We sell drones under our own brand and have them made under contract. Builders and mountain huts now ask us for a heavy-lift delivery drone that carries its load on a sling.

1. It lifts 100 kg on a rope and sets it down without landing. The load may swing 30 degrees any way, and the pilot sees its weight.
2. It hovers with the full load for at least 4 minutes on one charge and lands with 15% left.
3. One person changes the battery by hand, without tools. The battery weighs 18 kg at most and suits our dealers' 52 V chargers.
4. If any one motor stops, it can still make a controlled landing with the load on.
5. In flight it stays within a square of 3.6 m.
6. For the van it packs by hand, without tools, into 1,250 x 1,400 mm and 1,100 mm high.
7. Ready to fly, without its load, it weighs no more than 65 kg.
8. It stands safely on a 15 degree slope.
9. It works in rain and from 0 to 40 °C.
10. It detects obstacles all round and holds its heading beside steel structures.
11. Dealers replace blades, motors and motor electronics with hand tools.
12. We need 20,000 a year, from contract makers with ordinary equipment.
13. This is a premium tool: reliability comes before price, but cost still counts at this volume.

The designer's answer:

**Lift inside a 3.6 m square**

1. *Load case.* The pieces add up to about 72.5 kg, so I size for 172.5 kg with the load. Each of four corners then lifts 172.5 x 9.81 / 4 = 423 N in hover. At the motors' torque limit a corner gives an estimated 800 N.

2. *Four arms, each with two rotors back to back.* Eight separate rotors round the edge of this square could be 1.2 m across. They would sweep 9.0 m², but need eight arms that fold and latch. Four single rotors sweep enough, but one stopped motor tips the craft over. Four pairs of 1,575 mm rotors sweep 4 x 1.95 = 7.8 m², and each motor has a partner. The motors lean in by 3 degrees, which leaves about 60 mm between neighbouring upper discs.

3. *Direct drive.* Hover takes an estimated 13.4 N m per motor, at 1,630 rpm above and 1,740 rpm below. The frameless outrunners are rated at 14 N m, with 25 N m peak. Shaft power is 4 x 13.4 x (171 + 182) = 18.9 kW. At 88% efficiency the pack gives about 21.7 kW, avionics included.

4. *Blades.* Moulded nylon suits 320,000 blades a year. The root is 16 mm thick, and so thick a section tends to void as it cools, so a core is moulded first and a skin over it. At 2,300 rpm a blade pulls about 0.40 kg x 0.35 m x 241² = 8.1 kN. Its 10 mm shoulder bolt is held above and below: 8,100 / (2 x 78.5) = 52 MPa in shear. Bending between its seats adds about 8,100 x (25 / 4 - 19 / 8) / 98 = 320 MPa, so its fatigue must be tested with the blades. Glass-filled nylon would be cheaper, but moist blades need the stiffness of carbon-filled.

**Arms that fold without weakening**

5. *Tubes.* The arms are 60 x 2.5 mm carbon tube. Aluminium of that section would add 3.74 m x 0.52 kg/m = 1.9 kg. The worst section is at the antenna band's 8 mm holes in the rear arms: 800 N x 0.82 m / 5,130 mm³ = 128 MPa on the net section. At the holes' edges it is about three times that, or more if most fibres run lengthwise, so drilled tubes must be tested to failure.

6. *Upright hinge pins.* An arm that folded down would swing its rotors into the landing gear, and one that folded up would put the full bending moment on its latch. About an upright pin, thrust barely turns the joint. The moment at the fold is 800 x 0.563 = 450 N m. If the pin took it all over bushes 58 mm apart, each end would bear 7.8 kN, or 92 MPa of shear in the hollow 12 mm steel pin. In fact the butting faces and the fork's cradle share it.

7. *Latch.* Two steel links and a cam draw the tongue into the cradle. The cam stops 8 degrees past centre, a sprung catch holds the lever, and a Hall switch reports it. Folded, a clip on each arm grips its neighbour's tube.

8. *Motor controllers on the arms.* In the nose they would send six phase wires through each fold. Beside the tube, two 25 mm² supply wires are enough, with 105 A each in hover. One finned case holds both bridges of an arm.

**A battery that drops in**

9. *One pack.* Fourteen 3.7 V, 41 Ah cells in series give 51.8 V and 2.12 kWh. Of that, 85% lasts 1.81 / 21.7 h = 5.0 minutes. A second pack of 15.9 kg would raise hover torque to 13.4 x 188.4 / 172.5 = 14.6 N m, over the rating.

10. *Heat.* At 419 A, cells of 0.45 milliohm make 419² x 14 x 0.00045 = 1.1 kW. In 5 minutes that warms about 12 kJ/K of pack by 28 K. The cells are bought to 70 °C; the manager calls for a landing at 65 °C.

11. *Connection.* The pack slides down between two guides onto four gold-plated posts, two to a pole. In hover each carries about 210 A, against 300 A for its contact band. Pointed pins line it up first. A sprung leaf locks one end and a detent holds the other, so one person frees it with one tab.

**Frame, legs and sling**

12. *Two cast side beams with box cross beams.* A single casting round the battery bay would need a far larger die. Here one die serves both sides, since the left beam is the right one turned over. A bulkhead ties the front arm roots together.

13. *The sling hangs from the landing gear.* A beam joins the two side frames, with a load cell and a cross joint at its middle. The load's pull at the bottom of a 30 degree swing is 981 x (3 - 2 cos 30°) = 1.24 kN; I take 1.3 kN. In a straight pull the beam sees 1,300 N x 0.51 m / 4 = 166 N m, or about 10 MPa. The cast gear heads at its ends matter more. With ribs 18 mm deep they would see an estimated 97 MPa at 30 degrees; at 22 mm that falls to 97 x 18 / 22 = 79 MPa or less, against a yield of 160.

14. *Sensing.* A turret above the nose houses an all-round radar and carries four fisheye cameras. A laser scanner, a rear radar and a pilot camera add to them. Heading comes from two satellite antennas 340 mm apart, because steel and the pack's own current both disturb a compass.

**Making 20,000 a year**

- Die-cast A380: side beams, motor bases and bells, hinges, mounts, gear heads, controller cases, battery lid. Walls have draft; machining is kept to seats, bores, mating faces and threads.
- Injection moulded: blades, covers, turret, battery case, guides, brackets. Thick sections are cored or moulded in two shots, and most inside corners of the housings have R1.2.
- Extruded or sawn: cross beams, sling beam, air duct, legs.
- Stamped: battery face plates, controller lids, cell links.
- Forged: blade clamps.
- Bought: stators, magnet rings, bearings, carbon tubes, cells, battery manager, sensors, load cell, shackle, load hook.

**Assembly and service**

1. Bolt the frame together and fit the battery connector and avionics.
2. Bond the tubes into their castings, fit the arms, and pin the folds.
3. Fit controllers, motors and latches. Supply and signal wires run inside the arms, held by a rubber grommet on each side of the fold.
4. Fit turret and belly cover, then the landing gear with its cables, then the nose cover.
5. Screw on the rotor heads, fit the guides and lower the battery in.

A rotor head comes off with four screws. The cooling cover's four then free the way to the motor's four. A controller has four screws and plugs in.

**Check against the brief**

1. 100 kg load: hover torque is 4% under the rating, to be tested. The joint swings 70 degrees fore and aft and over 110 sideways. The gear heads' strength, lugs included, is to be tested at 2.5 times the load, as for helicopter slings. Ribs 18 mm deep would then see 97 x 2,453 / 1,300 = 183 MPa, over their yield; at 22 mm it is 79 x 2,453 / 1,300 = 149 MPa. The load cell reports the weight.
2. Hover time: 5.0 minutes estimated, to be tested. From 40 °C the 65 °C warning ends it after about 4.5.
3. Battery: 15.9 kg estimated against 18, no tools. Met. Chargers: not shown. The pack needs 14 x 4.2 = 58.8 V to fill: do your dealers' chargers give that? A lead to its sockets must be designed.
4. One motor stopped: to be tested. Its partner gives an estimated 450 N at peak torque, against 423 needed, and draws about 127 A through a 125 A fuse. The flight controller must therefore shift lift to the other diagonal: with 350 N at this corner and its opposite, the other two give 846 - 350 = 496 N each, and the partner draws about 127 x (350 / 450)^1.5 = 87 A. At 25 x 350 / 450 = 19.4 N m it is still over its 14 N m rating, and the other two corners' motors need 13.4 x 496 / 423 = 15.7 N m before they balance its yaw, so the test must last a whole landing.
5. Flight size: met, about 3.24 m.
6. Packed size: to be tested. Folded, the motors span about 1,280 mm and the turret stands 975 mm high, but the blades must still be laid past each other within the limits.
7. Mass: missed, about 72.5 kg before a release hook. With the battery out, two people lift about 57 kg. Shedding over 7.5 kg would take dearer motors and castings: do you want that, or will you accept the weight?
8. Slope: met. With the mass at arm height and 60 mm ahead of the middle, it tips forward at atan(262 / 710) = 20 degrees.
9. Rain and temperature: to be tested. Controllers and connector have gaskets. Cells over 40 °C block arming, so a way to cool flown packs in 40 °C air must be worked out.
10. Obstacles and heading: to be tested with the carbon-filled blades turning. The upper ones cross the radar's view and reflect more than glass-filled ones.
11. Dealer repairs: met for the named parts. A broken tube means a new bonded arm section.
12. Volume: the processes suit it.
13. Cost: not costed; makers' quotes are needed. Reliability: not shown. The service life of blades, folds and castings must be worked out.

Other weak spots: moist blades may flutter at an estimated 2,600 rpm, not far above the 2,300 rpm limit. They must be spun moist to prove their margin. The rope has no remote release, so a snagged one can't be dropped: missed. A hook that the pilot can open must replace the shackle. Its cable past the swinging joint, its supply and its guard against opening by itself have to be worked out; it adds weight, and the model doesn't have it. The landing gear hangs on four wing screws, but its cables unplug only under the nose cover, so they need a plug outside it.

We can't release the drone until the release hook is worked out, and the hook, the shift of lift, the blades and their bolts, the drilled tubes and the gear heads are tested.

design.py (build123d, millimetres) builds the pieces and their assembly, and ends with product, the parts list, where each made piece names the folder of its shop programs. Part 1 of 5:

FILE: design.py
"""Coaxial eight-rotor lifting drone on four folding arms, with its sling kit. The nose points to -y."""
import math

from build123d import *


def tan(degrees):
    return math.tan(math.radians(degrees))


def polar(r, degrees, z=0):
    return Vector(r * math.cos(math.radians(degrees)), r * math.sin(math.radians(degrees)), z)


def level(z):
    return Plane.XY.offset(z)


def corners(x, y):
    return [(x, y), (-x, y), (-x, -y), (x, -y)]


def about_y(points):
    """Half an outline, completed by its mirror image in the y axis."""
    return [*points, *[(-x, y) for x, y in reversed(points) if x]]


def about_x(points):
    return [*points, *[(x, -y) for x, y in reversed(points) if y]]


# ---- Sizes

ARM_Z = 710  # plane of the arm tubes
MOTOR_XY = 824  # each motor axis from the middle, in x and in y
TUBE_D = 60
TUBE_WALL = 2.5
SOCKET_D = TUBE_D + 0.2  # bond gap
CLOSE_FIT = {6: 6.4, 8: 8.4}  # ISO 273 fine
CLEARANCE = {3: 3.4, 4: 4.5, 5: 5.5, 6: 6.6, 8: 9, 10: 11}  # ISO 273 medium
PITCH = {3: 0.5, 4: 0.7, 5: 0.8, 6: 1, 8: 1.25, 10: 1.5}  # ISO 261 coarse
TAP_DRILL = {3: 2.5, 4: 3.3, 5: 4.2, 6: 5, 8: 6.8, 10: 8.5}
DRILL_POINT = 0.3  # height of a 118 degree point, in diameters
ROOT_R = 1.2  # inside corners of the mouldings, about half a wall
SHUT_OFF = 5  # lean of the steps in a parting line
UP, DOWN = (0, 0, 1), (0, 0, -1)
BOTH = (1, -1)
ADD, CUT, KEEP, ASIDE = Mode.ADD, Mode.SUBTRACT, Mode.INTERSECT, Mode.PRIVATE

# Motor: z from the middle of a pair, for the upper motor; the lower one is the same, turned over
MOTOR_TILT = 3  # the top leans in toward the body
MOTOR_FACE = 46
MOTOR_D = 175
MOTOR_SCREWS = corners(39, 22.5)
BASE_FLOOR, BASE_SEAT, BASE_RIM, BASE_R = 48.5, 51, 63, 83
BASE_SPIGOT_D = 42
BASE_VENTS = 40
LEAD_X, LEAD_D = -33, 18  # way of the phase leads
BEARING_BORE, BEARING_D, BEARING_W = 17, 35, 10  # 6003-2RS
BEARING_SEAT_D = BEARING_D - 0.02  # N7
BEARING_Z = (40, 90)
STATOR_D, STATOR_H, STATOR_BORE, STATOR_Z, SLOTS = 155, 16, 116, 73, 36
MAGNETS, MAGNET_R = 42, 78
RING_BORE, RING_D, RING_Z = 161, 165, (67, 96)
BELL_RIM, BELL_SPOKE, BELL_HUB = 99, 111, 116
SHAFT_END, SHAFT_HEAD_D, SHAFT_HEAD_H = 34.5, 23, 4
SHAFT_D, SHAFT_PRESS = BEARING_BORE - 0.02, 0.04  # slides into the bearings
PRELOAD_H = 2.4  # the nested wave washer presses harder than a rotor pulls
CIRCLIP_Z = BEARING_Z[0] - PRELOAD_H
SHAFT_GROOVE = (CIRCLIP_Z - 1, CIRCLIP_Z + 0.1)  # DIN 471; the circlip bears on the outer flank
COVER_TOP, COVER_WALL, FAN_RING_Z, FAN_RING_R, FAN_VANES = 125, 2, 109, 85, 24
COVER_SCREWS = [polar(66, a) for a in (60, 120, 240, 300)]
COVER_BOSS = COVER_TOP - COVER_WALL

# Rotor
ROTOR_D, ROTOR_Z, PIVOT_R = 1575, 139.5, 62
PIVOT_D = 10  # ISO 7379 shoulder screw
ROOT_D, ROOT_H = 40, 16
EYE_D, EYE_BUSH_L, EYE_FLANGE = 14, 7.5, 1.5  # a flanged bush from each face
DISC_T, DISC_H = 0.8, 1.05  # DIN 2093 B 20, 1.35 high when free: 590 N on the blade
PIVOT_BOSS = ROTOR_Z - ROOT_H / 2 - EYE_FLANGE
CLAMP_Z, CLAMP_T = ROTOR_Z + ROOT_H / 2 + EYE_FLANGE + DISC_H, 7
PIVOT_SEAT = CLAMP_Z + CLAMP_T - 30
CLAMP_SCREW_X = 22
BLADE_SWING = 100
STOP_POST_D = 10
STOP_POST = Vector(PIVOT_R, 0) + polar(18, BLADE_SWING) + polar(ROOT_D / 2 + STOP_POST_D / 2, BLADE_SWING + 90)
BLADE_NECK = 30
CORE_SPAN, CORE_SHARE, CORE_END, CORE_EYE_D = (0.06, 0.8), 0.35, 580, 34  # from and to along the chord, share of the thickness, last station
# Blade sections: station from the pivot, leading edge, chord, thickness, pitch angle, rise. They are solid, and thick inboard, to hold their pitch at full thrust
BLADE_ROWS = [(24, 18, 36, 13, 0, 0), (45, 18, 38, 13, 3, 0), (75, 22, 50, 12.4, 12, 1), (110, 29, 74, 11.2, 17, 3), (150, 34, 91, 10.2, 17, 4), (200, 35, 94, 9.6, 15, 5),
              (280, 33, 89, 8.8, 11.5, 6), (380, 30, 80, 7.6, 8.5, 7), (480, 27, 71, 6.4, 7, 9), (580, 23, 62, 5, 6, 11), (660, 20, 54, 3.6, 5, 13), (700, 16, 48, 3, 5, 14),
              (ROTOR_D / 2 - PIVOT_R, 2, 33, 2.4, 5, 13)]
BLADE_CAMBER, TRAILING_EDGE = 0.035, 1

# Arms: x runs outward along the tube
FRONT_ROOT, REAR_ROOT = Vector(208, -282), Vector(235, 90)  # middles of the right side beam's end faces
FRONT_ARM, REAR_ARM = Vector(MOTOR_XY, -MOTOR_XY) - FRONT_ROOT, Vector(MOTOR_XY, MOTOR_XY) - REAR_ROOT
OUTER_ARM = 563  # fold to motor axis; folded, each arm's clip meets the bare tube of its neighbour
SLEEVE_R = 34
PEG_SEAT = 38  # heads of the screws that pin a tube in its socket
MOUNT_PLAN = about_x([(54, 20), (44, 39), (-44, 39), (-54, 29)])
MOUNT_MOUTH, MOUNT_FLOOR, MOUNT_PEG = -69, 14, -62
LAMP_X, LAMP_SCREW, LAMP_H, LAMP_RIM = 55, 28, 6, 1
LAMP_SHAPE = about_y([(0, 37), (16, 27), (16, -27), (0, -37)])
ROOT_FLANGE, ROOT_FLANGE_T, ROOT_COLLAR, ROOT_DEPTH, ROOT_PEG = 80, 8, 28, 52, -30
ROOT_BOLTS = corners(31, 30)
ROOT_PORT, LEAD_PORT, MOUNT_SLEEVE = 48, 22, 32.6
GROMMET_D, GROMMET_T, GROMMET_X = TUBE_D - 2 * TUBE_WALL + 0.6, 6, -300  # one at the root and one this far from the motor
GROMMET_SLOT, GROMMET_EYE, GROMMET_EYE_D = (21, 17), 17, (5, 3)  # for the supply pair; for the coax and the signals
BAND_X, BAND_W, BAND_FOOT = 122, 26, 47

# Fold: from the tube's axis abreast of the pin, y toward the pin
PIN_Y, PIN_D, FOLD = 43, 12, 141
BUTT_X, FORK_MOUTH, TONGUE_MOUTH, LIP = -14, -100, 72, 4
KNUCKLE, THROAT, CHEEK, PIN_BOSS = 34.45, 35, 40, 46  # half heights
THRUST_FACE, THRUST_R, THRUST_CUTTER = KNUCKLE + 1.05, 10.5, 6.35  # knuckle and cheeks are milled: 0.1 of end play over the bushes
KNUCKLE_D = 27
ADJUSTER_X, ADJUSTER_L, TONGUE_PAD = 28, 12, 34.8  # the screw that sets the latch's preload
BUSH_D = 14
PIN_RUN_D, PIN_SEAT_D, PIN_SEAT = PIN_D - 0.04, PIN_D + 0.04, 9  # runs in the bushes, is pressed into the upper eye
FORK_PEG, TONGUE_PEG, SENSOR_X, SENSOR_SEAT = -90, 60, -45, 39
LINK_PIVOT, LEVER_PIVOT, CATCH_PIVOT = Vector(56, 6), Vector(56, -56.5), Vector(-23, -56)
LINK_T, LINK_W, LINK_HIGH, LINK_LOW, LINK_SLOPE, LINK_R = 3.04, 16, 41, 12, 50, 6.5
CAM_R, CAM_THROW, CAM_PAST, CAM_SEAT_R = 12, 3, 8, 15  # shut, the cam stands 8 degrees past centre
CAM = LEVER_PIVOT + polar(CAM_THROW, 90 - CAM_PAST)
LEVER_H, LEVER_BACK, LEVER_HEEL, LEVER_SWING = 11.8, -64, -42, 110
HORN_R, HORN_D = 14.3, 5  # the lever's stops
LINK_SWING, CATCH_SWING = (-8, 30.5), 18.5
CATCH_H, CATCH_TAB = 8.4, -55
SPRING_X, SPRING_SEAT, SPRING_D, SPRING_WIRE = -35, -48, 6, 0.8  # 10 N as fitted: 4 N at the tab, and 8 N to free it

# Speed controller: from the tube's axis, x along it, z toward the case
ESC_X = -172  # from the motor axis
ESC_L, ESC_H, ESC_FOOT, ESC_LID_T, ESC_FLOOR, ESC_TOP = 124, 114, 46, 1.52, 72, 80
ESC_SCREWS, SADDLE_SCREWS, ESC_BOARD_SCREWS = corners(56, 51), corners(62, 38.5), corners(45, 47)
ESC_PORTS, PORT_D = (-32, 0, 30), (24, 21, 21)  # supply, lower motor, upper motor
COLLAR_WALL, GASKET_T, GASKET_GAP = 1.5, 1.25, 1
ESC_BOARD = about_x(about_y([(58, 44.6), (50, 44.6), (50, 53)]))
BOARD_T, GAP_PAD, GAP_PAD_T = 1.6, 2, 2.5  # the pad is squeezed by a fifth
SUPPLY_HOLE, SUPPLY_PADS, PHASE_HOLE, PHASE_PADS = 7.2, [(3, 5.6), (3, -5.6)], 4.8, [(0, 5.6), (-5.6, 0), (0, -5.6)]
SIGNAL_X, LAMP_PLUG_X = -6.5, 5.6  # M5 inserts of the sockets
SADDLE_L, SADDLE_EAR, ESC_EAR_W, ESC_EAR_T = 72, 4, 9.4, 3
LOUVRE_X, LOUVRE_Y, LOUVRE_Z, LOUVRE_W, LOUVRE_H, LOUVRE_LEAN = (-30, -10, 10, 30), 45.6, 23.8, 13, 21.5, 14  # the shroud's vents
CLIP_X, CLIP_REACH, CLIP_MOUTH = -90, 77, 57  # the neighbouring tube snaps in

# Centre frame: the right side; the left is the same, turned over
SIDE_OUT, SIDE_IN, EAR_X, ROOT_FACE, ROOT_BORE = 224, 192, 138, 43, 67.6
SIDE_HALF, SIDE_FLANGE, SIDE_WEB, SIDE_DRAFT = 42.4, 6.6, 3.5, 0.6
CROSS_Y, CROSS_W, CROSS_H, CROSS_L, CROSS_WALL = (-190, 44), (25.4, 50.8), 73.025, 340, 4
CROSS_BOLT_X, CROSS_BOLT_Y, EAR_SEAT = 154, ((0,), (-13, 13)), 172
SEAT_H, SEAT_X, SPACER_D = 72, EAR_X - 2, 14  # the cross beams' ends are milled, and the spacers pass through both walls
BULKHEAD_BOLT, BULKHEAD_HALF, BULKHEAD_W, BULKHEAD_CHORD, BULKHEAD_EAR = Vector(133, -264), 144, 18, 5.4, 117
GUIDE_Y, GUIDE_SCREWS, GUIDE_T = -83, corners(34, 29), 14
WING_Y, WING_Z = (-156, -28), 20
WING_FIT, WING_SEAT, WING_BOSS = 10.1, 3.8, 15  # the wing screws' shoulders carry the gear in shear
ANTENNA = Vector(170, -222)
COVER_CORNER, COVER_CORNER_Z = Vector(194, -184), 761

# Landing gear: each side frame lies in a plane that leans out; u runs aft in it, v up it
FOOT_X, SPLAY = 358, 12
LEG_D, LEG_WALL, LEG_TOP, FOOT_R = 31.75, 2, 655, 16
LEGS = {"front": (-325, -9, 409), "rear": (385, 26, 312)}  # u on the floor, rake, v of the brace
LEG_GRIP, LEG_BOLTS, CRADLE_R = 90, (18, 72), 19.5
SKID_D, SKID_END, SKID_TOP, SKID_RISE, SKID_R = 28.575, 40, 86, 22, 115
BRACE_D, TEE_HALF, TEE_BRANCH, TEE_FLOOR, TEE_BOLT = 28.575, 36, 74, 22, 36
TEE_SPLIT, TEE_SEAT, TEE_EAR, TEE_EAR_TOP = 0.5, 18.5, 25, 4.5
SLING_Z, SLING_W, SLING_H, SLING_WALL = 478, 60, 66, 3
SLING_SCREWS = corners(24, 27)
HEAD_RIM, HEAD_WEB, HEAD_SEAT = 11, 1.5, 9  # the ribs are twice the rim's 11 deep, for 2.5 times the load

# Sling
CELL_H, CELL_BOLT, SWING_DROP = 38, 17, (56, 75)  # the two pins under the beam, the first level with the hood's rim
CELL_WASHER = 1.6  # ISO 7093
HOOD_X, HOOD_W, HOOD_H, HOOD_SCREWS = (-56, 36), 76, 56, [(-44, 14), (-44, -14)]
HOOD_NOTCH = 14  # way of the load cell's cable
CROSS_BAR = 17.462
SHACKLE_GAP, SHACKLE_BOW, SHACKLE_EYE, SHACKLE_REACH = 11.9, 6.35, 15.5, 20.4  # 1/4 inch bolt type chain shackle
SHACKLE_END, SHACKLE_NUT = SHACKLE_GAP / 2 + SHACKLE_BOW, 5
COTTER_Z = -SHACKLE_END - SHACKLE_NUT - 1.6
ROPE_D, SLING_SWING = 10, ([-70, 70], [-118, 116])
COIL_R, COIL_Y, COIL_PITCH, COIL_TURNS = 310, 1100, 22, 5  # the rope's 10 m on the ground

# Nose, in the product's frame
DECK_Z, KEEL_Z, NOSE_REAR, NOSE_WALL = 795, 618, -174, 2.4
BROW, TIP, CHIN = Vector(78, -390, DECK_Z), Vector(52, -446, 724), Vector(58, -420, KEEL_Z)
SHOULDER, CHEEK_REAR, CHEEK_LEAN = Vector(212, -390, 758), Vector(176, -319, 724), 7
JAW, JAW_REAR, BILGE = Vector(86, -428, 650), Vector(184, -322, 668), Vector(124, -300, KEEL_Z)
COVER_FOOT, BELLY_TOP = ARM_Z + SIDE_HALF + 0.5, ARM_Z - SIDE_HALF - 1
DECK_PLAN = about_y([(204, NOSE_REAR), (201, -243), (168, -262), (158, -290), (200, -330), (200, -500)])
TURRET_Y, TURRET_D, TURRET_Z, TURRET_NECK, TURRET_TOP, TURRET_WALL = -325, 114, 780, 940, 975, 2.2
TURRET_POSTS, LUG_T, RADAR_FLANGE = corners(46, 46), 5, 3
TURRET_GAP, TURRET_SEAL_Z, TURRET_SEAL_H = 2.5, 792, 4  # the deck's opening clears the lenses, and a seal closes it
LENS_Z, LENS_D, LENS_R, LENS_ANGLES = 955, 13, 54.1, (35, 145, 225, 315)
BARREL_R, LENS_BODY, LENS_THREAD = 49, 11, 6  # each lens screws into its camera's M8 x 0.5 mount
LENS_SEAL_D, LENS_SEAL_T = 10.6, 1.3  # stretched by 4% and squeezed by 23%
LENS_LEAD, LENS_LEAD_ANGLE = 1.5, 20  # lead-in of the bore and of the lens, ISO 3601-2
LENS_SEAT, LENS_PAD, LENS_WAY = 3, 3.9, 12  # depths of the ring's shoulder and of the pad behind it
ANTENNA_D, ANTENNA_BOSS, ANTENNA_TOP = 41, 803, 831
CONNECTOR_Y, CONNECTOR_Z, CONNECTOR_SCREW_X, WELL_Z, SCOOP_Z = -226, 762, 34, 758, 783
POSTS, POST_D, POST_TOP, GUIDE_PIN_X = corners(13, 10), 11, 788, 36
BUS_Z, BUS_W, BUS_T, BUS_L, BUS_STUD_X, BUS_TAP_X = 738, 14.287, 6.35, 164, 72, 32
FUSE_L, DATA_D, FLANGE_T = 20, 8, 3.5
WELL_GASKET, WELL_GASKET_T = ((56, 29, 24), (51, 24, 19)), 8  # half length, half width and radius, outside and inside
PIN_COLLAR, PIN_SCREWS = 11, corners(GUIDE_PIN_X, 6.9)
TRAY_Z, TRAY_T, TRAY_W, TRAY_R = 640, 3.04, 124, 4.5
TRAY_SCREWS = [(x, z) for x in (-45, 45) for z in (688, 714)]
AVIONICS_BOARD, AVIONICS_SCREWS, DAMPER_H, STANDOFF_H = corners(62, 38), corners(54, 31), 10, 25
RADIO_Y, RADIO_SCREW_X, KEEL_BOSS = -240, 36, Vector(52, -222)
RADIO_H, RADIO_SOCKETS = 12, [(s * 25, y) for y in (4, 15) for s in BOTH]  # U.FL
RADIO_PORTS = {"vision": (-7, -12), "scanner": (-20, -12)}  # 100BASE-T1 Ethernet
CHIN_SCREW_X, CHIN_SCREW_UP = 48, 46
DRAINS = [(0, -200), (0, -405)]
ROD, CAMERA_Y, CAMERA_SCREW_X, CABLE_PORT = Vector(108, -224), -345, 26, Vector(150, -215)

COAX_SOCKET = (32, 32)  # on the flight controller
MODULE_PINS = ["GND", "CAN_H", "CAN_L"]
ARM_PINS = [["MOTOR_CAN_H", "MOTOR_CAN_L", f"PWM{2 * k - 1}", f"PWM{2 * k}", f"+5V_ARM{k}", "GND", f"LATCH{k}"] for k in (1, 2, 3, 4)]
ARM_CONTACTS = [("bridge", 1), ("bridge", 4), ("bridge", 2), ("bridge", 3), ("sensor", 1), ("sensor", 2), ("sensor", 3)]  # where these end; round the M5 insert: CAN high, upper pulse, lower pulse, CAN low
# Sockets of the hub board: kind, x, y, angle, nets from pin 1
HUB_SOCKETS = {"supply": ("XT30", -2.5, 31, 0, ["GND", "VBAT"]),
               "front right": ("GH", 57, 16, 90, ARM_PINS[0]), "front left": ("GH", -57, 16, 90, ARM_PINS[1]),
               "rear right": ("GH", 42, 33, 0, ARM_PINS[2]), "rear left": ("GH", -42, 33, 0, ARM_PINS[3]),
               "flight": ("GH", 0, -33, 0, ["+5V", "GND", "MOTOR_CAN_H", "MOTOR_CAN_L", "VSENSE", "LATCH1", "LATCH2", "LATCH3", "LATCH4", "CAN_H", "CAN_L"]),
               "radar": ("PH", -28, -32, 0, ["+24V_RADAR", *MODULE_PINS]), "vision": ("GH", -16, 33, 0, ["+24V_VISION", *MODULE_PINS]),
               "scanner": ("GH", -41, -33, 0, ["+24V_SCANNER", *MODULE_PINS]), "load cell": ("GH", -28, 33, 0, ["+24V_SLING", *MODULE_PINS]),
               "rear radar": ("GH", 29, 33, 0, ["+24V_REAR", *MODULE_PINS]), "camera": ("PH", 22, -32, 0, ["+24V_CAMERA", "GND", "VIDEO_P", "VIDEO_N"]),
               "radio": ("GH", 16, 33, 0, ["+24V_RADIO", *MODULE_PINS, "VIDEO_P", "VIDEO_N"]),
               "pulses": ("GH", 40.5, -33, 0, [f"PWM{k}" for k in range(1, 9)]), "battery": ("GH", -28, 24, 0, MODULE_PINS)}

# Battery, from the middle of its plan
PACK_L, PACK_W, PACK_Z, PACK_FLOOR = 346, 168, (551, 790), 3
LID_TOP, LID_CROWN, LID_WALL, HANDLE_X = 815, 823, 2.1, 140
BUMPER, BUMPER_H, BUMPER_T = 46, 34, 3
FACE_T, FACE_L, PANEL_X, PANEL_W, PANEL_Z = 0.91, 336, (40, 85, 130), 34, (590, 774)
FACE_BREAK = 0.25  # takes the burr off the face plates' rims
CASE_HALF, CASE_WINDOW, CASE_SILL = PACK_W / 2 - FACE_T, 157, 8
FACE_SCREWS = [(s * 163, z) for s in BOTH for z in range(594, 769, 58)]
LUG_SCREWS = FACE_SCREWS[3::4]  # the top ones pass through the case into the lid, so that the pack hangs on them
CASE_SCREWS = [at for at in FACE_SCREWS if at not in LUG_SCREWS]
CASE_FLANGE, CASE_DRAFT = 3.2, 0.55
LUG_FLOAT = 0.6  # the lid's screws pass slots in the case that reach so much further each way, for its shrinkage
LID_LUG_W, LID_LUG_T, LID_LUG_END, LID_LUG_PLAY, LID_WELL = 9.5, 5, 6, 0.2, (154, 68)
DUCT_HALF, DUCT_WALL, DUCT_SLOTS, DUCT_Z, DUCT_SCREW_X = 9, 2, ((571, 645), (657, 735)), (566, 651, 741), 5.5
DUCT_SCREWS = [(s * DUCT_SCREW_X, z) for z in DUCT_Z for s in BOTH]
DUCT_FIT, DUCT_FLOAT = 3.4, 0.6  # the middle screws pass round holes, the upper and lower ones slots that reach so much further each way
CELLS, CELL_T, CELL_W, CELL_TALL, FOAM_T = 14, 13.6, 154, 215, 4
TAB_Y, TAB_W, TAB_H = 47.5, 45, 10  # a high-rate cell's wide tabs; links and straps are welded over their whole width
FIN_T, FIN_R, FIN_FLANGE, FIN_H, CUSHION_T, CUSHION_W = 0.38, 0.5, 17, 208, 39, 146
LID_PAD, LID_PAD_T, LID_PAD_GAP = corners(29, 17), 2, 1.6
SOCKET_BORE, SOCKET_NECK, SOCKET_COLLAR, CONTACT_D, CONTACT_L, CONTACT_Z = 11.5, 14.4, 16.4, 12.4, 15.5, 769
HANDLE_SCREWS, BUTTON, BUTTON_D = corners(HANDLE_X, 8), Vector(0, 68), 12
MANAGER_SIZE = (128, 88)
STRAP_T, STRAP_W, STRAP_LEG, STRAP_FOOT, SOCKET_TOP = 4.76, 16, 112, 66, 800

# Standard parts: head diameter, head height and key of screws; flats and heights of nuts
CAP_HEAD = {3: (5.5, 3, 2.5), 4: (7, 4, 3), 5: (8.5, 5, 4), 6: (10, 6, 5), 8: (13, 8, 6), 10: (16, 10, 8)}  # ISO 4762
BUTTON_HEAD = {3: (5.7, 1.65, 2), 4: (7.6, 2.2, 2.5), 5: (9.5, 2.75, 3), 6: (10.5, 3.3, 4), 8: (14, 4.4, 5)}  # ISO 7380
TIE_MOUNT_H = 4.5
PAN_HEAD = {2.2: (4.2, 1.8), 2.9: (5.5, 2.4), 3.9: (7.4, 3.2)}
LOCK_NUT = {5: (8, 4.7, 6.2), 6: (10, 5.2, 7), 8: (13, 6.8, 9.2)}  # ISO 7040
SHOULDER_SCREW = {6: (5, 9.5, 10, 4.5, 3), 8: (6, 11, 13, 5.5, 4), 10: (8, 13, 16, 7, 5)}  # ISO 7379: thread, its length, head, its height, key

# Arms: side, the side of the fold's pin and of the controller, the upper rotor's sense, and where the upper and lower blades point
ARM_TABLE = {"front right": (1, 1, 1, 1, -50, -83), "front left": (-1, -1, -1, -1, -36, -30), "rear right": (1, -1, 1, -1, -86, -58), "rear left": (-1, 1, -1, 1, -9, -68)}


# ---- Features that the pieces share

def outline(points, r=0, plane=Plane.XY):
    """A polygon on a plane, its corners rounded."""
    points = [tuple(p)[:2] for p in points]
    if sum(a[0] * b[1] - b[0] * a[1] for a, b in zip(points, points[1:] + points[:1])) < 0:
        points.reverse()
    with BuildSketch(plane, mode=ASIDE) as sketch:
        Polygon(*points, align=None)
        if r:
            fillet(sketch.vertices(), r)
    return sketch.sketch


def oblong(x0, x1, y0, y1, r=0, plane=Plane.XY):
    return outline([(x0, y0), (x1, y0), (x1, y1), (x0, y1)], r, plane)


def spun(points, r=0, mode=ADD):
    """A profile of (radius, z), revolved about z."""
    return revolve(outline(points, r, Plane.XZ), Axis.Z, mode=mode)


def spun_x(points, r=0, mode=ADD):
    """A profile of (x, radius), revolved about x."""
    return revolve(outline(points, r, Plane.XZ), Axis.X, mode=mode)


def pin(at, d, length, along=UP, draft=0):
    """A round solid, d across at its root, that narrows by its draft."""
    plane = Plane(Vector(at), z_dir=Vector(along))
    return Solid.make_cone(d / 2, d / 2 - length * tan(draft), length, plane) if draft else Solid.make_cylinder(d / 2, length, plane)


def block(x0, x1, y0, y1, z0, z1):
    (x0, x1), (y0, y1), (z0, z1) = sorted((x0, x1)), sorted((y0, y1)), sorted((z0, z1))
    return Solid.make_box(x1 - x0, y1 - y0, z1 - z0, Plane((x0, y0, z0)))


def drafted(sketch, height, draft=0):
    """A sketch drawn up (or down), narrowing by its draft."""
    face = sketch.faces()[0] if height > 0 else -sketch.faces()[0]
    way = face.normal_at() * abs(height)
    return Solid.extrude_taper(face, way, draft) if draft else Solid.extrude(face, way)


def parted(sketch, height, draft):
    """A sketch on the parting plane, drawn both ways."""
    return drafted(sketch, height, draft).fuse(drafted(sketch, -height, draft))


def pocket(sketch, depth, draft):
    """A drafted room, its floor rounded into its walls."""
    room = drafted(sketch, depth, draft)
    floor = room.faces().sort_by(Axis((0, 0, 0), sketch.faces()[0].normal_at() * depth))[-1]
    return room.fillet(ROOT_R, floor.edges())


def inside_corners(shape):
    """The edges along which two faces meet in a notch."""
    normals, notches = {}, ShapeList()
    for face in shape.faces():
        for edge in face.edges():
            normal = face.normal_at(edge @ 0.5)
            if normals.setdefault(edge, normal).cross(normal).dot(edge % 0.5) > 0.5:
                notches.append(edge)
    return notches


def ring_of(solid, count, start=0):
    return [solid.rotate(Axis.Z, start + 360 * k / count) for k in range(count)]


def hole(at, along, d, depth, **more):
    """A drilled hole; depth is that of its full diameter."""
    return {"at": tuple(at), "along": tuple(along), "d": d, "depth": depth, **more}


def tapped(at, along, size, depth):
    return hole(at, along, TAP_DRILL[size], depth + 2 * PITCH[size], tap=size, tap_depth=depth)


def reamed(at, along, d, depth):
    return hole(at, along, round(d - 0.2, 1) if d < 13 else round(d) - 0.5, depth, ream=d)


def drill(holes):
    """Cuts the holes from the part being built."""
    tools = []
    for h in holes:
        r = h.get("ream", h["d"]) / 2
        mouth = [(h["tap"] / 2, 0), (h["tap"] / 2, h["tap_depth"]), (r, h["tap_depth"])] if "tap" in h else [(r, 0)]
        side = [(0, 0), *mouth, (r, h["depth"]), (0, h["depth"] + DRILL_POINT * h["d"])]
        section = Face(Wire.make_polygon([(x, 0, z) for x, z in side]))
        tools.append(Plane(h["at"], z_dir=h["along"]) * Solid.revolve(section, 360, Axis.Z))
    add(tools, mode=CUT)


# ---- Motor and rotor

BELL_HOLES = [*[tapped((s * CLAMP_SCREW_X, 0, PIVOT_BOSS), DOWN, 5, 13) for s in BOTH],
              *[tapped((s * PIVOT_R, 0, PIVOT_SEAT), DOWN, 8, 16) for s in BOTH],
              *[tapped((p.X, p.Y, COVER_BOSS), DOWN, 3, 8) for p in COVER_SCREWS]]
CLAMP_HOLES = [*[hole((s * CLAMP_SCREW_X, 0, CLAMP_Z + CLAMP_T), DOWN, CLEARANCE[5], 28) for s in BOTH],
               *[reamed((s * PIVOT_R, 0, CLAMP_Z + CLAMP_T), DOWN, PIVOT_D, 8) for s in BOTH]]


def base_vents():
    return ring_of(drafted(oblong(75.9, 80.3, -2.3, 2.3, 0, level(48)), 14, 3), BASE_VENTS)


def make_motor_base(stock=0):
    """Die-cast dish with the bearing tube and the stator's seat; stock is what the lathe takes off."""
    low, high = BEARING_Z[0], BEARING_Z[1] + BEARING_W
    seat, spigot, top = STATOR_BORE / 2 - 0.03, BASE_SPIGOT_D / 2, STATOR_Z + STATOR_H
    with BuildPart() as base:
        spun([(18, MOTOR_FACE), (62, MOTOR_FACE), (76, 51), (BASE_R - 0.3, 58), (BASE_R, BASE_RIM), (80.8, BASE_RIM), (80.5, 58.8), (74.8, 53), (61.5, BASE_FLOOR), (18, BASE_FLOOR)])
        spun([(17, low), (spigot - 0.3, low), (spigot - 0.1, MOTOR_FACE), (spigot + 1.5, BASE_FLOOR), (spigot + 0.5, 50), (spigot - 1, high), (17, high), (16.6, high - BEARING_W + 0.5),
              (15.8, high - BEARING_W + 0.5), (15, (low + high) / 2), (15.8, low + BEARING_W - 0.5), (16.6, low + BEARING_W - 0.5)])
        spun([(54.8, 47), (59.6, 47), (59.1, STATOR_Z + 0.5), (58.6, STATOR_Z + 0.5), (58.3, top), (56, top)])
        add([drafted(oblong(19, 57, -1.4, 1.4, 0, level(47)), 20, 1.5).rotate(Axis.Z, a) for a in (0, 55, 90, 125, 235, 270, 305)])
        add([pin((x, y, 47), 14, BASE_SEAT - 47, draft=5) for x, y in MOTOR_SCREWS])
        add([pin((x, y, BASE_SEAT + 1), 7.1, 7, DOWN, 2) for x, y in MOTOR_SCREWS], mode=CUT)
        add(pin((LEAD_X, 0, BASE_SEAT), LEAD_D + 0.6, 6, DOWN, 3), mode=CUT)
        add(drafted(oblong(-62, -52, -9, 9, 0, level(top + 1)), -30, 3), mode=CUT)  # notch for the leads
        add(base_vents(), mode=CUT)
        if not stock:
            add([pin((0, 0, z), BEARING_SEAT_D, BEARING_W) for z in BEARING_Z], mode=CUT)
            add([pin((0, 0, z), BEARING_SEAT_D + 1, 1, way, 45) for z, way in ((low, UP), (high, DOWN))], mode=CUT)
            spun([(seat, STATOR_Z), (61, STATOR_Z), (61, top), (seat - 0.5, top), (seat, top - 0.5)], mode=CUT)
    return base.part


def make_stator():
    """Laminated core of the frameless motor"""
    with BuildPart() as core:
        with BuildSketch(level(STATOR_Z)):
            Circle(STATOR_BORE / 2 + 3)
            with PolarLocations(68, SLOTS):
                Rectangle(16, 4.5)
            with PolarLocations(STATOR_D / 2 - 0.9, SLOTS):
                Rectangle(1.6, 10)
            Circle(STATOR_BORE / 2, mode=CUT)
        extrude(amount=STATOR_H)
    return core.part


def make_winding():
    """Coils, the ring that links them and the tail with its three 5.5 mm bullet sockets"""
    with BuildPart() as coil:
        add(block(61.2, 75.4, -4.7, 4.7, STATOR_Z - 3, STATOR_Z + STATOR_H + 3))
        add(block(60, 77, -2.25, 2.25, STATOR_Z, STATOR_Z + STATOR_H), mode=CUT)
    with BuildPart() as winding:
        add(ring_of(coil.part.solid(), SLOTS))
        spun([(63, STATOR_Z - 6), (66, STATOR_Z - 6), (66, STATOR_Z - 2.5), (63, STATOR_Z - 2.5)])
        add(block(-65, LEAD_X + 6, -7, 7, STATOR_Z - 9, STATOR_Z - 4))
    return winding.part


def make_magnet_ring():
    with BuildPart() as ring:
        spun([(RING_BORE / 2, RING_Z[0]), (RING_D / 2, RING_Z[0]), (RING_D / 2, RING_Z[1]), (RING_BORE / 2, RING_Z[1])])
        add(ring_of(block(MAGNET_R, RING_BORE / 2 + 0.3, -4.5, 4.5, STATOR_Z - 0.5, STATOR_Z + STATOR_H + 0.5), MAGNETS))
    return ring.part


def bell_coring():
    return [pin((s * x, 0, RING_Z[1]), d, depth, UP, 3) for s in BOTH for x, d, depth in ((PIVOT_R, 12, 8.5), (CLAMP_SCREW_X, 6.5, 16))]


def make_motor_bell(stock=0):
    """Die-cast spider that carries the magnet ring and the blades."""
    foot, spigot, nose = RING_Z[1], RING_BORE / 2 - 0.03, BEARING_Z[1] + BEARING_W
    bore = SHAFT_D - SHAFT_PRESS
    with BuildPart() as bell:
        add(ring_of(drafted(oblong(10, 80, -2.4, 2.4, 0, level(foot)), BELL_SPOKE - foot, 1.5), 6))
        add(drafted(oblong(-PIVOT_R, PIVOT_R, -3.5, 3.5, 0, level(foot)), BELL_HUB - foot, 1.5))
        add(ring_of(drafted(oblong(CLAMP_SCREW_X, PIVOT_R, -3.6, 3.6, 0, level(foot)), COVER_BOSS - 0.5 - foot, 1.5), 2))  # takes the blades' pull
        add(pin((0, 0, foot), 28, BELL_HUB - foot, draft=1.5))
        add([pin((s * x, 0, foot), d, PIVOT_BOSS + stock - foot, draft=1.2) for s in BOTH for x, d in ((PIVOT_R, 19), (CLAMP_SCREW_X, 12))])
        add([pin((p.X, p.Y, foot), 8, COVER_BOSS - foot, draft=1.2) for p in COVER_SCREWS])
        spun([(0, foot), (50, foot), (26, nose + 2), (0, nose + 2)], mode=CUT)  # clears the bearing tube
        spun([(72, BELL_SPOKE + 1), (79, BELL_RIM), (90, BELL_RIM), (90, BELL_SPOKE + 1)], mode=CUT)
        add(pin((0, 0, nose + 2), 22.4, 2 + stock, DOWN, 3))
        spun([(77.6, foot - 5), (spigot + 0.3, foot - 5), (spigot + 0.6, foot - stock), (MOTOR_D / 2 - 3, foot - stock), (MOTOR_D / 2 - 2, foot), (MOTOR_D / 2, foot),
              (MOTOR_D / 2 - 0.2, BELL_RIM), (77.5, BELL_RIM), (77.2, foot)])
        add(bell_coring(), mode=CUT)
        if stock:
            add(pin((0, 0, BELL_HUB), bore - 0.6, 18, DOWN, 2), mode=CUT)
            add([pin((s * x, 0, PIVOT_BOSS + stock), d, 3 * d, DOWN, 1.5) for s in BOTH for x, d in ((PIVOT_R, 6.6), (CLAMP_SCREW_X, 4.1))], mode=CUT)
        else:
            add([pin((0, 0, nose), bore, 17), pin((0, 0, BELL_HUB), bore + 1.6, 1, DOWN, 45)], mode=CUT)
            spun([(spigot - 0.5, foot - 5), (84, foot - 5), (84, foot), (spigot, foot), (spigot, foot - 4.5)], mode=CUT)
            add([pin((s * PIVOT_R, 0, PIVOT_SEAT), PIVOT_D, 4) for s in BOTH], mode=CUT)
            drill(BELL_HOLES)
    return bell.part


def make_cooling_cover():
    """Lid of the bell; its vanes and their ring make the two rows of fan slots."""
    edge = 119
    with BuildPart() as cover:
        spun([(0, COVER_BOSS), (74, COVER_BOSS), (FAN_RING_R - 2, edge), (FAN_RING_R - 0.6, edge), (FAN_RING_R - 0.8, edge + 1.8), (74.5, COVER_TOP), (0, COVER_TOP)])
        spun([(FAN_RING_R, FAN_RING_Z), (MOTOR_D / 2, FAN_RING_Z), (MOTOR_D / 2 - 0.1, FAN_RING_Z + 2), (FAN_RING_R + 0.1, FAN_RING_Z + 2)])
        drum = spun([(0, BELL_RIM), (FAN_RING_R, BELL_RIM), (FAN_RING_R, FAN_RING_Z), (FAN_RING_R - 0.6, edge), (FAN_RING_R - 0.8, edge + 1.8), (0, edge + 1.8)], mode=ASIDE)
        vane = drum & drafted(oblong(79.5, 88, -1.05, 1.05, 0, level(edge + 1.7)), FAN_RING_Z - edge - 1.7, 0.6)
        vane = vane + drafted(oblong(79.7, 87, -0.9, 0.9, 0, level(FAN_RING_Z)), BELL_RIM - FAN_RING_Z, 0.6)
        add(ring_of(vane, FAN_VANES, 7.5))
        add([pin((s * x, 0, COVER_BOSS), d, COVER_WALL) for s in BOTH for x, d in ((PIVOT_R, 18.3), (CLAMP_SCREW_X, 11.6))], mode=CUT)
        add([pin((p.X, p.Y, COVER_BOSS), CLEARANCE[3], COVER_WALL) for p in COVER_SCREWS], mode=CUT)
    return cover.part


def make_motor_shaft():
    """Headed and ground, with a groove for a DIN 471 circlip"""
    r, (outer, inner), top = SHAFT_D / 2, SHAFT_GROOVE, BELL_HUB + SHAFT_HEAD_H
    with BuildPart() as shaft:
        spun([(0, SHAFT_END), (r - 0.8, SHAFT_END), (r, SHAFT_END + 0.8), (r, BELL_HUB), (SHAFT_HEAD_D / 2, BELL_HUB), (SHAFT_HEAD_D / 2, top - 0.6), (SHAFT_HEAD_D / 2 - 0.6, top), (0, top)])
        spun([(8.1, outer), (r, outer), (r, inner), (8.1, inner)], mode=CUT)
    return shaft.part


def make_blade_clamp(stock=0):
    """Forged bar over both blade roots, with two pillars and the four posts that end the blades' swing."""
    middle = CLAMP_Z + CLAMP_T / 2
    quarter = [(PIVOT_R + 15, 9), (STOP_POST.X + 3, 24), (14, 15)]
    with BuildPart() as clamp:
        plan = outline(about_x(about_y(quarter)), 9, level(middle))
        add([drafted(plan, CLAMP_T / 2 + stock, 5), drafted(plan, 1 - CLAMP_T / 2, 5)])
        add([pin((s * PIVOT_R, 0, middle), 23, CLAMP_T / 2 + stock, DOWN, 7) for s in BOTH])
        add([pin((s * CLAMP_SCREW_X, 0, middle), 15, middle - PIVOT_BOSS + stock, DOWN, 4) for s in BOTH])
        root = STOP_POST_D + 2 * (middle - ROTOR_Z) * tan(3)
        add([pin((x, y, middle), root, middle - ROTOR_Z + 2, DOWN, 3) for x, y in corners(STOP_POST.X, STOP_POST.Y)])
        add(pin((0, 0, CLAMP_Z + CLAMP_T + 1), 19, 4, DOWN, 15), mode=CUT)
        add(ring_of(drafted(oblong(32, 49, -10, 10, 5, level(CLAMP_Z + CLAMP_T + 1)), -3.5, 15), 2), mode=CUT)
        if not stock:
            drill(CLAMP_HOLES)
    return clamp.part


def blade_point(row, along, side, hand, core=False):
    """A point of a NACA four-digit section: along the chord from 0 to 1, on its back (1), camber line (0) or face (-1)."""
    x, lead, chord, thick, angle, rise = row
    share, (start, end) = (CORE_SHARE, CORE_SPAN) if core else (1, (0, 1))
    half = 5 * share * thick * (0.2969 * math.sqrt(along) - 0.126 * along - 0.3516 * along**2 + 0.2843 * along**3 - 0.1036 * along**4) + along * TRAILING_EDGE / 2
    along = start + along * (end - start)
    camber = 4 * BLADE_CAMBER * chord * along * (1 - along) * min(angle / 5, 1)
    p = Vector(x, lead - along * chord, camber + side * half).rotate(Axis.X, angle)
    return Vector(x, hand * p.Y, p.Z + rise)


def blade_section(row, hand, core=False):
    stations = (0.012, 0.05, 0.12, 0.25, 0.45, 0.7, 1)
    points = [blade_point(row, a, side, hand, core) for a, side in [*[(a, 1) for a in reversed(stations)], (0, 0), *[(a, -1) for a in stations]]]
    return Wire([Edge.make_spline(points, parameters=list(range(len(points)))), Edge.make_line(points[-1], points[0])])


def blade_bore():
    return pin((0, 0, -ROOT_H / 2), EYE_D, ROOT_H)


def blade_form(hand):
    """Core and skin together. The pivot is the origin; hand 1 lifts when it turns anticlockwise, seen from above."""
    with BuildPart(mode=ASIDE) as blade:
        with BuildSketch(mode=ASIDE) as eye:
            Circle(ROOT_D / 2)
            add(oblong(0, BLADE_NECK, -ROOT_D / 2, ROOT_D / 2))
        add(parted(eye.sketch, ROOT_H / 2, 4))
        add(Solid.make_loft([blade_section(row, hand) for row in BLADE_ROWS]))
        for s in BOTH:
            add(drafted(outline([(16, s * 8.1), (BLADE_NECK + 1, s * 6.8), (BLADE_NECK + 1, s * 8.1)], 0, Plane.XZ.offset(-ROOT_D)), 2 * ROOT_D), mode=CUT)
        add(blade_bore(), mode=CUT)
    return blade.part


def make_blade_core(hand, as_room=False):
    """A thinner aerofoil on the same camber line, with an eye round the pivot. The room for it in the skin takes its gate's stub too."""
    with BuildPart(mode=ASIDE) as core:
        with BuildSketch(mode=ASIDE) as eye:
            Circle(CORE_EYE_D / 2)
            add(oblong(0, BLADE_NECK - 2, -CORE_EYE_D / 2, CORE_EYE_D / 2))
        add(parted(eye.sketch, CORE_SHARE * ROOT_H / 2, 4))
        add(Solid.make_loft([blade_section(row, hand, True) for row in BLADE_ROWS if row[0] <= CORE_END], ruled=True))
        if as_room:
            add(block(-0.2 - CORE_EYE_D / 2, -EYE_D, -1.3, 1.3, -0.9, 0.9))
        else:
            add(blade_bore(), mode=CUT)
    return core.part


def make_blade(hand):
    with BuildPart() as blade:
        add(blade_form(hand))
        add(make_blade_core(hand, as_room=True), mode=CUT)
    return blade.part


def make_anticlockwise_core():
    return make_blade_core(1)


def make_clockwise_core():
    return make_blade_core(-1)


def make_anticlockwise_blade():
    return make_blade(1)


def make_clockwise_blade():
    return make_blade(-1)


# ---- Arms

ACROSS = Plane.YZ  # square to a tube
MOUNT_TILT = Rot(0, -MOTOR_TILT, 0)


def tilted(x, y, z):
    return tuple(Vector(x, y, z).rotate(Axis.Y, -MOTOR_TILT))


MOUNT_HOLES = [*[tapped(tilted(x, y, s * MOTOR_FACE), tilted(0, 0, -s), 6, 13) for x, y in MOTOR_SCREWS for s in BOTH],
               *[tapped((MOUNT_PEG, 0, s * PEG_SEAT), (0, 0, -s), 5, 11.5) for s in BOTH],
               *[tapped((LAMP_X, 0, s * LAMP_SCREW), (-1, 0, 0), 3, 6.3) for s in BOTH]]

FORK_HOLES = [reamed((0, PIN_Y, PIN_BOSS), DOWN, PIN_D, 2 * PIN_BOSS + 2), tapped((SENSOR_X, -SENSOR_SEAT, 0), (0, 1, 0), 8, 12),
              tapped((ADJUSTER_X, -TONGUE_PAD - ADJUSTER_L, 0), (0, 1, 0), 10, ADJUSTER_L + 4), *[tapped((FORK_PEG, 0, s * PEG_SEAT), (0, 0, -s), 5, 11.5) for s in BOTH]]
TONGUE_HOLES = [reamed((0, PIN_Y, KNUCKLE), DOWN, BUSH_D, 2 * KNUCKLE + 2), tapped((TONGUE_PEG, PEG_SEAT, 0), (0, -1, 0), 5, 11),
                *[tapped((LINK_PIVOT.X, LINK_PIVOT.Y, s * (LINK_HIGH - 0.1)), (0, 0, -s), 5, 14) for s in BOTH]]
LEVER_HOLES = [reamed((LEVER_PIVOT.X, LEVER_PIVOT.Y, LEVER_H), DOWN, 8.03, 25), reamed((CATCH_PIVOT.X, CATCH_PIVOT.Y, LEVER_H), DOWN, 3, 25)]
BAND_HOLES = [tapped((0, 0, -BAND_FOOT), UP, 6, 20)]


def tube_socket(mouth, floor, stock, mode=CUT):
    """Cuts a tube's seat along x, with its lead-in: cored with draft, or bored."""
    way, r = math.copysign(1, floor - mouth), SOCKET_D / 2
    wide, narrow = (r - 0.15, r - 0.95) if stock else (r, r)
    return spun_x([(mouth, 0), (mouth, r + 0.8), (mouth + way * (0.8 + r - wide), wide), (floor, narrow), (floor, 0)], mode=mode)


def rib(a, b, width, plane=Plane.XY):
    """The plan of a straight rib from a to b."""
    a, b = Vector(a), Vector(b)
    half = (b - a).normalized().cross(Vector(UP)) * width / 2
    return outline([a - half, b - half, b + half, a + half], 0, plane)


def carbon_tube(start, end, holes):
    """Stock tube along x; holes are (x, direction, diameter) through one wall."""
    with BuildPart() as tube:
        spun_x([(start, TUBE_D / 2 - TUBE_WALL), (end, TUBE_D / 2 - TUBE_WALL), (end, TUBE_D / 2), (start, TUBE_D / 2)])
        add([pin((x, 0, 0), d, TUBE_D, way) for x, way, d in holes], mode=CUT)
    return tube.part


def make_outer_tube():
    holes = [(x, (0, 0, s), d) for s in BOTH for x, d in ((LEAD_X, LEAD_PORT), (MOUNT_PEG, 5.1))]
    holes += [(ESC_X + x, (0, 1, 0), d + 2 * COLLAR_WALL + 0.4) for x, d in zip(ESC_PORTS, PORT_D)] + [(TONGUE_PEG - OUTER_ARM, (0, s, 0), 5.1) for s in BOTH]
    return carbon_tube(BUTT_X + LIP - OUTER_ARM, MOUNT_FLOOR, holes)


def inner_tube(arm, more=()):
    fold = arm.length - OUTER_ARM
    holes = [(x, (0, 0, s), d) for s in BOTH for x, d in ((ROOT_PEG, 6.1), (fold + FORK_PEG, 5.1))]
    return carbon_tube(3 - ROOT_DEPTH, fold + BUTT_X - LIP, [*holes, (fold + SENSOR_X, (0, -1, 0), 9), *more])


def make_front_tube():
    return inner_tube(FRONT_ARM)


def make_rear_tube():
    return inner_tube(REAR_ARM, [(BAND_X, (0, 0, s), 8) for s in BOTH])


def mount_hollow(stock):
    """The tube's socket, and the room behind it for the lamp's lead."""
    behind = spun_x([(MOUNT_FLOOR, 0), (MOUNT_FLOOR, 27.8), (43, 27), (50.5, 16.5), (50.5, 0)], mode=ASIDE)
    return behind + tube_socket(MOUNT_MOUTH, MOUNT_FLOOR, stock, ASIDE)


def make_motor_mount(stock=0):
    """Box round the tube's end; its two motor faces slope by the motors' tilt."""
    tall = MOTOR_FACE + 4
    with BuildPart() as mount:
        add(parted(outline(MOUNT_PLAN, 6), tall, 1))
        room = about_x([(50.6, 19), (42, 35.6), (-42.6, 35.6), (-50.6, 27.6)])
        add([drafted(outline(room, 4, level(s * tall)), -s * tall, 0.7) for s in BOTH], mode=CUT)
        spun_x([(MOUNT_MOUTH, 0), (MOUNT_MOUTH, MOUNT_SLEEVE), (MOUNT_FLOOR + 3, MOUNT_SLEEVE), (MOUNT_FLOOR + 8, 30), (44, 30), (52, 19), (52, 0)])
        add(block(-44, 44, -36.5, 36.5, -2, 2))
        add([pin((MOUNT_PEG, 0, s * 28), 11, PEG_SEAT - 28, (0, 0, s), 5) for s in BOTH])
        add([pin((tilted(x, y, s * MOTOR_FACE)[0], y, 0), 11.6, tall, (0, 0, s), 0.6) for x, y in MOTOR_SCREWS for s in BOTH])
        add([drafted(rib((tilted(x, y, s * MOTOR_FACE)[0], y), (48, 1.15 * y), 8), s * tall, 0.6) for x, y in MOTOR_SCREWS for s in BOTH if x > 0])
        add(drafted(outline([(1.12 * y, 1.06 * z) for y, z in LAMP_SHAPE], 3, ACROSS.offset(52)), LAMP_X - 52, 3))
        add(MOUNT_TILT * block(-99, 99, -99, 99, -MOTOR_FACE, MOTOR_FACE), mode=KEEP)
        add(mount_hollow(stock), mode=CUT)
        add([*[pin((LEAD_X, 0, s * 40), 23, 22, (0, 0, -s), 2) for s in BOTH], pin((LAMP_X, 0, 0), 8, 7, (-1, 0, 0), 3)], mode=CUT)
        if stock:
            add([pin(Vector(h["at"]) + Vector(0, 0, math.copysign(1, h["at"][2])), 5, abs(h["at"][2]) - 24, (0, 0, -h["at"][2]), 3) for h in MOUNT_HOLES[:8]], mode=CUT)
        else:
            drill(MOUNT_HOLES)
    return mount.part


def make_lamp_lens():
    with BuildPart() as lens:
        add([drafted(outline(LAMP_SHAPE, 4), LAMP_RIM), drafted(outline(LAMP_SHAPE, 4, level(LAMP_RIM)), LAMP_H - LAMP_RIM, 17)])
        add(drafted(outline([(0.86 * x, 0.93 * y) for x, y in LAMP_SHAPE], 3), LAMP_H - 2, 15), mode=CUT)
        add([pin((0, s * LAMP_SCREW, LAMP_H - 1), 7, LAMP_H - 1, DOWN, 2) for s in BOTH])
        add([pin((0, s * LAMP_SCREW, 0), CLEARANCE[3], LAMP_H) for s in BOTH], mode=CUT)
    return lens.part


def fork_throat():
    """The room between the fork's cheeks and inside its cradle; it widens outward, for the slide that forms it."""
    length = 140
    r = THROAT + length * tan(0.6)
    with BuildSketch(ACROSS.offset(BUTT_X + length), mode=ASIDE) as section:
        Circle(r)
        add(oblong(0, 150, -r, r))
    return drafted(section.sketch, -length - 12, 0.6) - block(BUTT_X - 20, BUTT_X, -50, PIN_Y - 2, -50, 50)


def make_hinge_fork(stock=0):
    wall, seat = BUTT_X - LIP, LEVER_PIVOT.Y + CAM_THROW + CAM_R
    with BuildPart() as fork:
        add([parted(rib((wall + 1, a), (-84, b), 4.4), CHEEK, 1) for a, b in ((12, 0), (-12, -12))])
        add(parted(outline([(wall + 1, 29), (wall + 1, PIN_Y - 2), (-26, PIN_Y - 2), (-84, 14), (-84, 10), (-45, 25)]), CHEEK, 1))
        add([drafted(outline([(-26, s * 41), (-86, s * 41), (-86, s * 28)], 0, Plane.XZ.offset(-60)), 120) for s in BOTH], mode=CUT)
        spun_x([(FORK_MOUTH, 0), (FORK_MOUTH, 33), (-84, 33), (-82, SLEEVE_R), (wall - 8, SLEEVE_R), (wall, 39), (65, 39), (65, 0)])
        add([drafted(outline([(46, -19), (90, -19), (90, 70), (BUTT_X, 70), (BUTT_X, 0), (46, 0)], 0, level(s * 41)), -s * 41, 1) for s in BOTH], mode=CUT)
        add(parted(oblong(wall - 1, BUTT_X + 1, -15, PIN_Y - 2), CHEEK, 1))
        cheek = [(wall, -15), (45, -15), (43, 0), (12, PIN_Y + 14), (-11, PIN_Y + 14), (-15, PIN_Y + 4), (-25.5, PIN_Y - 2.8), (wall, PIN_Y - 6)]
        for s in BOTH:
            add(drafted(outline(cheek, 0, level(s * SLEEVE_R)), s * (CHEEK - SLEEVE_R), 3))
            add(pin((0, PIN_Y, s * (CHEEK - 1)), KNUCKLE_D - 1, PIN_BOSS - CHEEK + 1, (0, 0, s), 8))
            add(drafted(outline([(0, PIN_Y + 8), (-12, PIN_Y + 4), (-25, PIN_Y - 3), (-42, 32), (-40, 27), (-18, 29.6), (-17, 22), (0, 22)], 0, level(s * (CHEEK - 4))), s * 9.5, 4))
            for angle, reach in ((-104, 54), (-86, 54), (-68, 58), (-52, 62)):
                spoke = drafted(outline([(8, s * (CHEEK - 1)), (reach, s * (CHEEK - 1)), (reach, s * (CHEEK + 0.5)), (8, s * (CHEEK + 3))], 0, Plane.XZ.offset(-2)), 4)
                add(Pos(0, PIN_Y) * Rot(0, 0, angle) * (spoke & drafted(oblong(8, reach, -1.7, 1.7, 0, level(s * (CHEEK - 1))), s * 5, 3)))
            add(pin((FORK_PEG, 0, s * 28), 12, PEG_SEAT - 28, (0, 0, s), 3))
        sleeve = pin((FORK_MOUTH, 0, 0), 2 * SLEEVE_R - 2, 100, (1, 0, 0))
        add([drafted(outline([(-20, 21), (-20, 34.8), (-27, 34.8), (-46, 25.2), (-46, 21)], 1.5, level(s * PIN_BOSS)), s * (4 - PIN_BOSS), 0.6) - sleeve for s in BOTH], mode=CUT)  # coring
        add([pin((x, y, s * PIN_BOSS), 5.6, 5.5, (0, 0, -s), 8) for x, y in ((-11.5, 29), (-15.5, 35), (-4.5, 26.5)) for s in BOTH], mode=CUT)  # coring
        add([pin(Vector(0, PIN_Y) + polar(11.5, a, s * PIN_BOSS), 5, 2.5, (0, 0, -s), 20) for a in (190, 218, 246) for s in BOTH], mode=CUT)  # coring
        add(parted(oblong(LEVER_PIVOT.X - 8, LEVER_PIVOT.X + 8, seat - 1.5, -36), 7, 2))
        add(pin((LEVER_PIVOT.X, seat - CAM_SEAT_R - 0.02, -8), 2 * CAM_SEAT_R, 16), mode=CUT)
        add(parted(oblong(8, 14, LEVER_HEEL - 0.15, -35), LEVER_H, 1))
        add(parted(outline([(-19, -34), (-14, -34), (-14, -48.5), (-20, -48.5), (-23.5, -45.5), (-23.5, -44.5), (-19, -44.5)]), 5, 1))  # keeper of the safety catch
        add([pin((SENSOR_X, -28, 0), 14, SENSOR_SEAT - 28, (0, -1, 0)), pin((ADJUSTER_X, -TONGUE_PAD, 0), 17, ADJUSTER_L, (0, -1, 0))])
        add(fork_throat(), mode=CUT)
        tube_socket(FORK_MOUTH, wall, stock)
        add(pin((BUTT_X, 0, 0), 57, LIP, (-1, 0, 0), 12), mode=CUT)
        if stock:
            add([pin((0, PIN_Y, s * PIN_BOSS), PIN_D - 0.8, 12, (0, 0, -s), 2) for s in BOTH], mode=CUT)
            add(pin((ADJUSTER_X, -TONGUE_PAD - ADJUSTER_L, 0), 8.1, ADJUSTER_L - 2, (0, 1, 0), 2), mode=CUT)
            add([pin((FORK_PEG, 0, s * PEG_SEAT), 4, 6, (0, 0, -s), 2) for s in BOTH] + [pin((SENSOR_X, -SENSOR_SEAT, 0), 6.4, 8, (0, 1, 0), 2)], mode=CUT)
        else:
            faces = oblong(-THRUST_R - THRUST_CUTTER / 2, 50, -THRUST_FACE, THRUST_FACE, THRUST_CUTTER / 2, Plane.XZ.offset(THRUST_R - PIN_Y))
            add(drafted(faces, -30), mode=CUT)
            drill(FORK_HOLES)
    return fork.part


def make_hinge_tongue(stock=0):
    with BuildPart() as tongue:
        spun_x([(BUTT_X, 0), (BUTT_X, SLEEVE_R - 0.8), (BUTT_X + 6, SLEEVE_R), (TONGUE_MOUTH - 6, SLEEVE_R), (TONGUE_MOUTH - 5, 34.8), (TONGUE_MOUTH - 1, 34.8), (TONGUE_MOUTH, SLEEVE_R), (TONGUE_MOUTH, 0)])
        add([pin((0, PIN_Y, 0), KNUCKLE_D, KNUCKLE + stock / 2, (0, 0, s), 0.7) for s in BOTH])
        add([parted(rib((x0, y0), (x1, y1), 6), SLEEVE_R - 0.5, 1) for x0, y0, x1, y1 in ((-3, PIN_Y - 6, -3, 4), (6, PIN_Y, 50, 8))])
        add(Pos(0, PIN_Y) * Rot(0, 0, 180 - FOLD) * parted(oblong(8, 19, -4, 2), 24, 1))  # heel that ends the fold
        add([pin((LINK_PIVOT.X, LINK_PIVOT.Y, s * 27), 13, LINK_HIGH - 27.1, (0, 0, s), 2) for s in BOTH])
        add(parted(oblong(14, TONGUE_MOUTH - 7, -TONGUE_PAD, -32), 4, 0.6))  # pad for the gate and the adjuster
        add(pin((TONGUE_PEG, 28, 0), 10.5, PEG_SEAT - 28, (0, 1, 0)))
        tube_socket(TONGUE_MOUTH, BUTT_X + LIP, stock)
        add(pin((BUTT_X, 0, 0), 57, LIP, (1, 0, 0), 12), mode=CUT)
        if stock:
            add([pin((0, PIN_Y, s * THROAT), BUSH_D - 0.7, THROAT, (0, 0, -s), 0.7) for s in BOTH], mode=CUT)
            add([pin((LINK_PIVOT.X, LINK_PIVOT.Y, s * LINK_HIGH), 4, 9, (0, 0, -s), 2) for s in BOTH], mode=CUT)
        else:
            drill(TONGUE_HOLES)
    return tongue.part


def make_hinge_pin():
    """Hollow, with a press seat under its head and a groove for a DIN 471 circlip."""
    r, seat, end = PIN_RUN_D / 2, PIN_SEAT_D / 2, -PIN_BOSS - 3.5
    with BuildPart() as hinge_pin:
        spun([(3, end), (r - 0.8, end), (r, end + 0.8), (r, PIN_BOSS - PIN_SEAT - 1), (seat, PIN_BOSS - PIN_SEAT), (seat, PIN_BOSS),
              (8.5, PIN_BOSS), (8.5, PIN_BOSS + 2.5), (3, PIN_BOSS + 2.5)])
        spun([(5.75, -PIN_BOSS - 1.2), (r, -PIN_BOSS - 1.2), (r, -PIN_BOSS + 0.1), (5.75, -PIN_BOSS + 0.1)], mode=CUT)
    return hinge_pin.part


def bent_strip(line, thickness, radius, width):
    """Strip whose middle follows the (x, z) corners, bent at an inside radius; its width lies along y."""
    with BuildPart(mode=ASIDE) as strip:
        with BuildSketch(Plane.XZ):
            with BuildLine():
                points = [Vector(p) for p in line]
                ways = [(b - a).normalized() for a, b in zip(points, points[1:])]
                lefts = [Vector(-w.Y, w.X) for w in ways]
                for s in BOTH:
                    at = points[0] + lefts[0] * s * thickness / 2
                    for corner, w0, w1, n0, n1 in zip(points[1:], ways, ways[1:], lefts, lefts[1:]):
                        back = (radius + thickness / 2) * tan(w0.get_angle(w1) / 2)
                        start, end = corner - w0 * back + n0 * s * thickness / 2, corner + w1 * back + n1 * s * thickness / 2
                        Line(at, start)
                        TangentArc(start, end, tangent=w0)
                        at = end
                    Line(at, points[-1] + lefts[-1] * s * thickness / 2)
                for p, n in ((points[0], lefts[0]), (points[-1], lefts[-1])):
                    Line(p + n * thickness / 2, p - n * thickness / 2)
            make_face()
        extrude(amount=width / 2, both=True)
    return strip.part


LINK_SPAN, LINK_KNEE, LINK_EYES = LINK_PIVOT.Y - LEVER_PIVOT.Y, 25, (6.1, 5.1)
LINK_LINE = [(-8, LINK_HIGH + LINK_T / 2), (LINK_KNEE, LINK_HIGH + LINK_T / 2),
             (LINK_KNEE + (LINK_HIGH - LINK_LOW) / tan(LINK_SLOPE), LINK_LOW + LINK_T / 2), (LINK_SPAN + 8, LINK_LOW + LINK_T / 2)]


def make_latch_link():
    """Half of the band round the fold; its crank is the spring that the cam works against."""
    with BuildPart() as link:
        add(bent_strip(LINK_LINE, LINK_T, LINK_R, LINK_W))
        add([pin((x, 0, 0), d, 50) for x, d in zip((0, LINK_SPAN), LINK_EYES)], mode=CUT)
    return link.part


def lever_channel():
    return drafted(oblong(-90, 44, -10, 10, 0, Plane.XZ.offset(-LEVER_BACK - 70)), 70, 1)
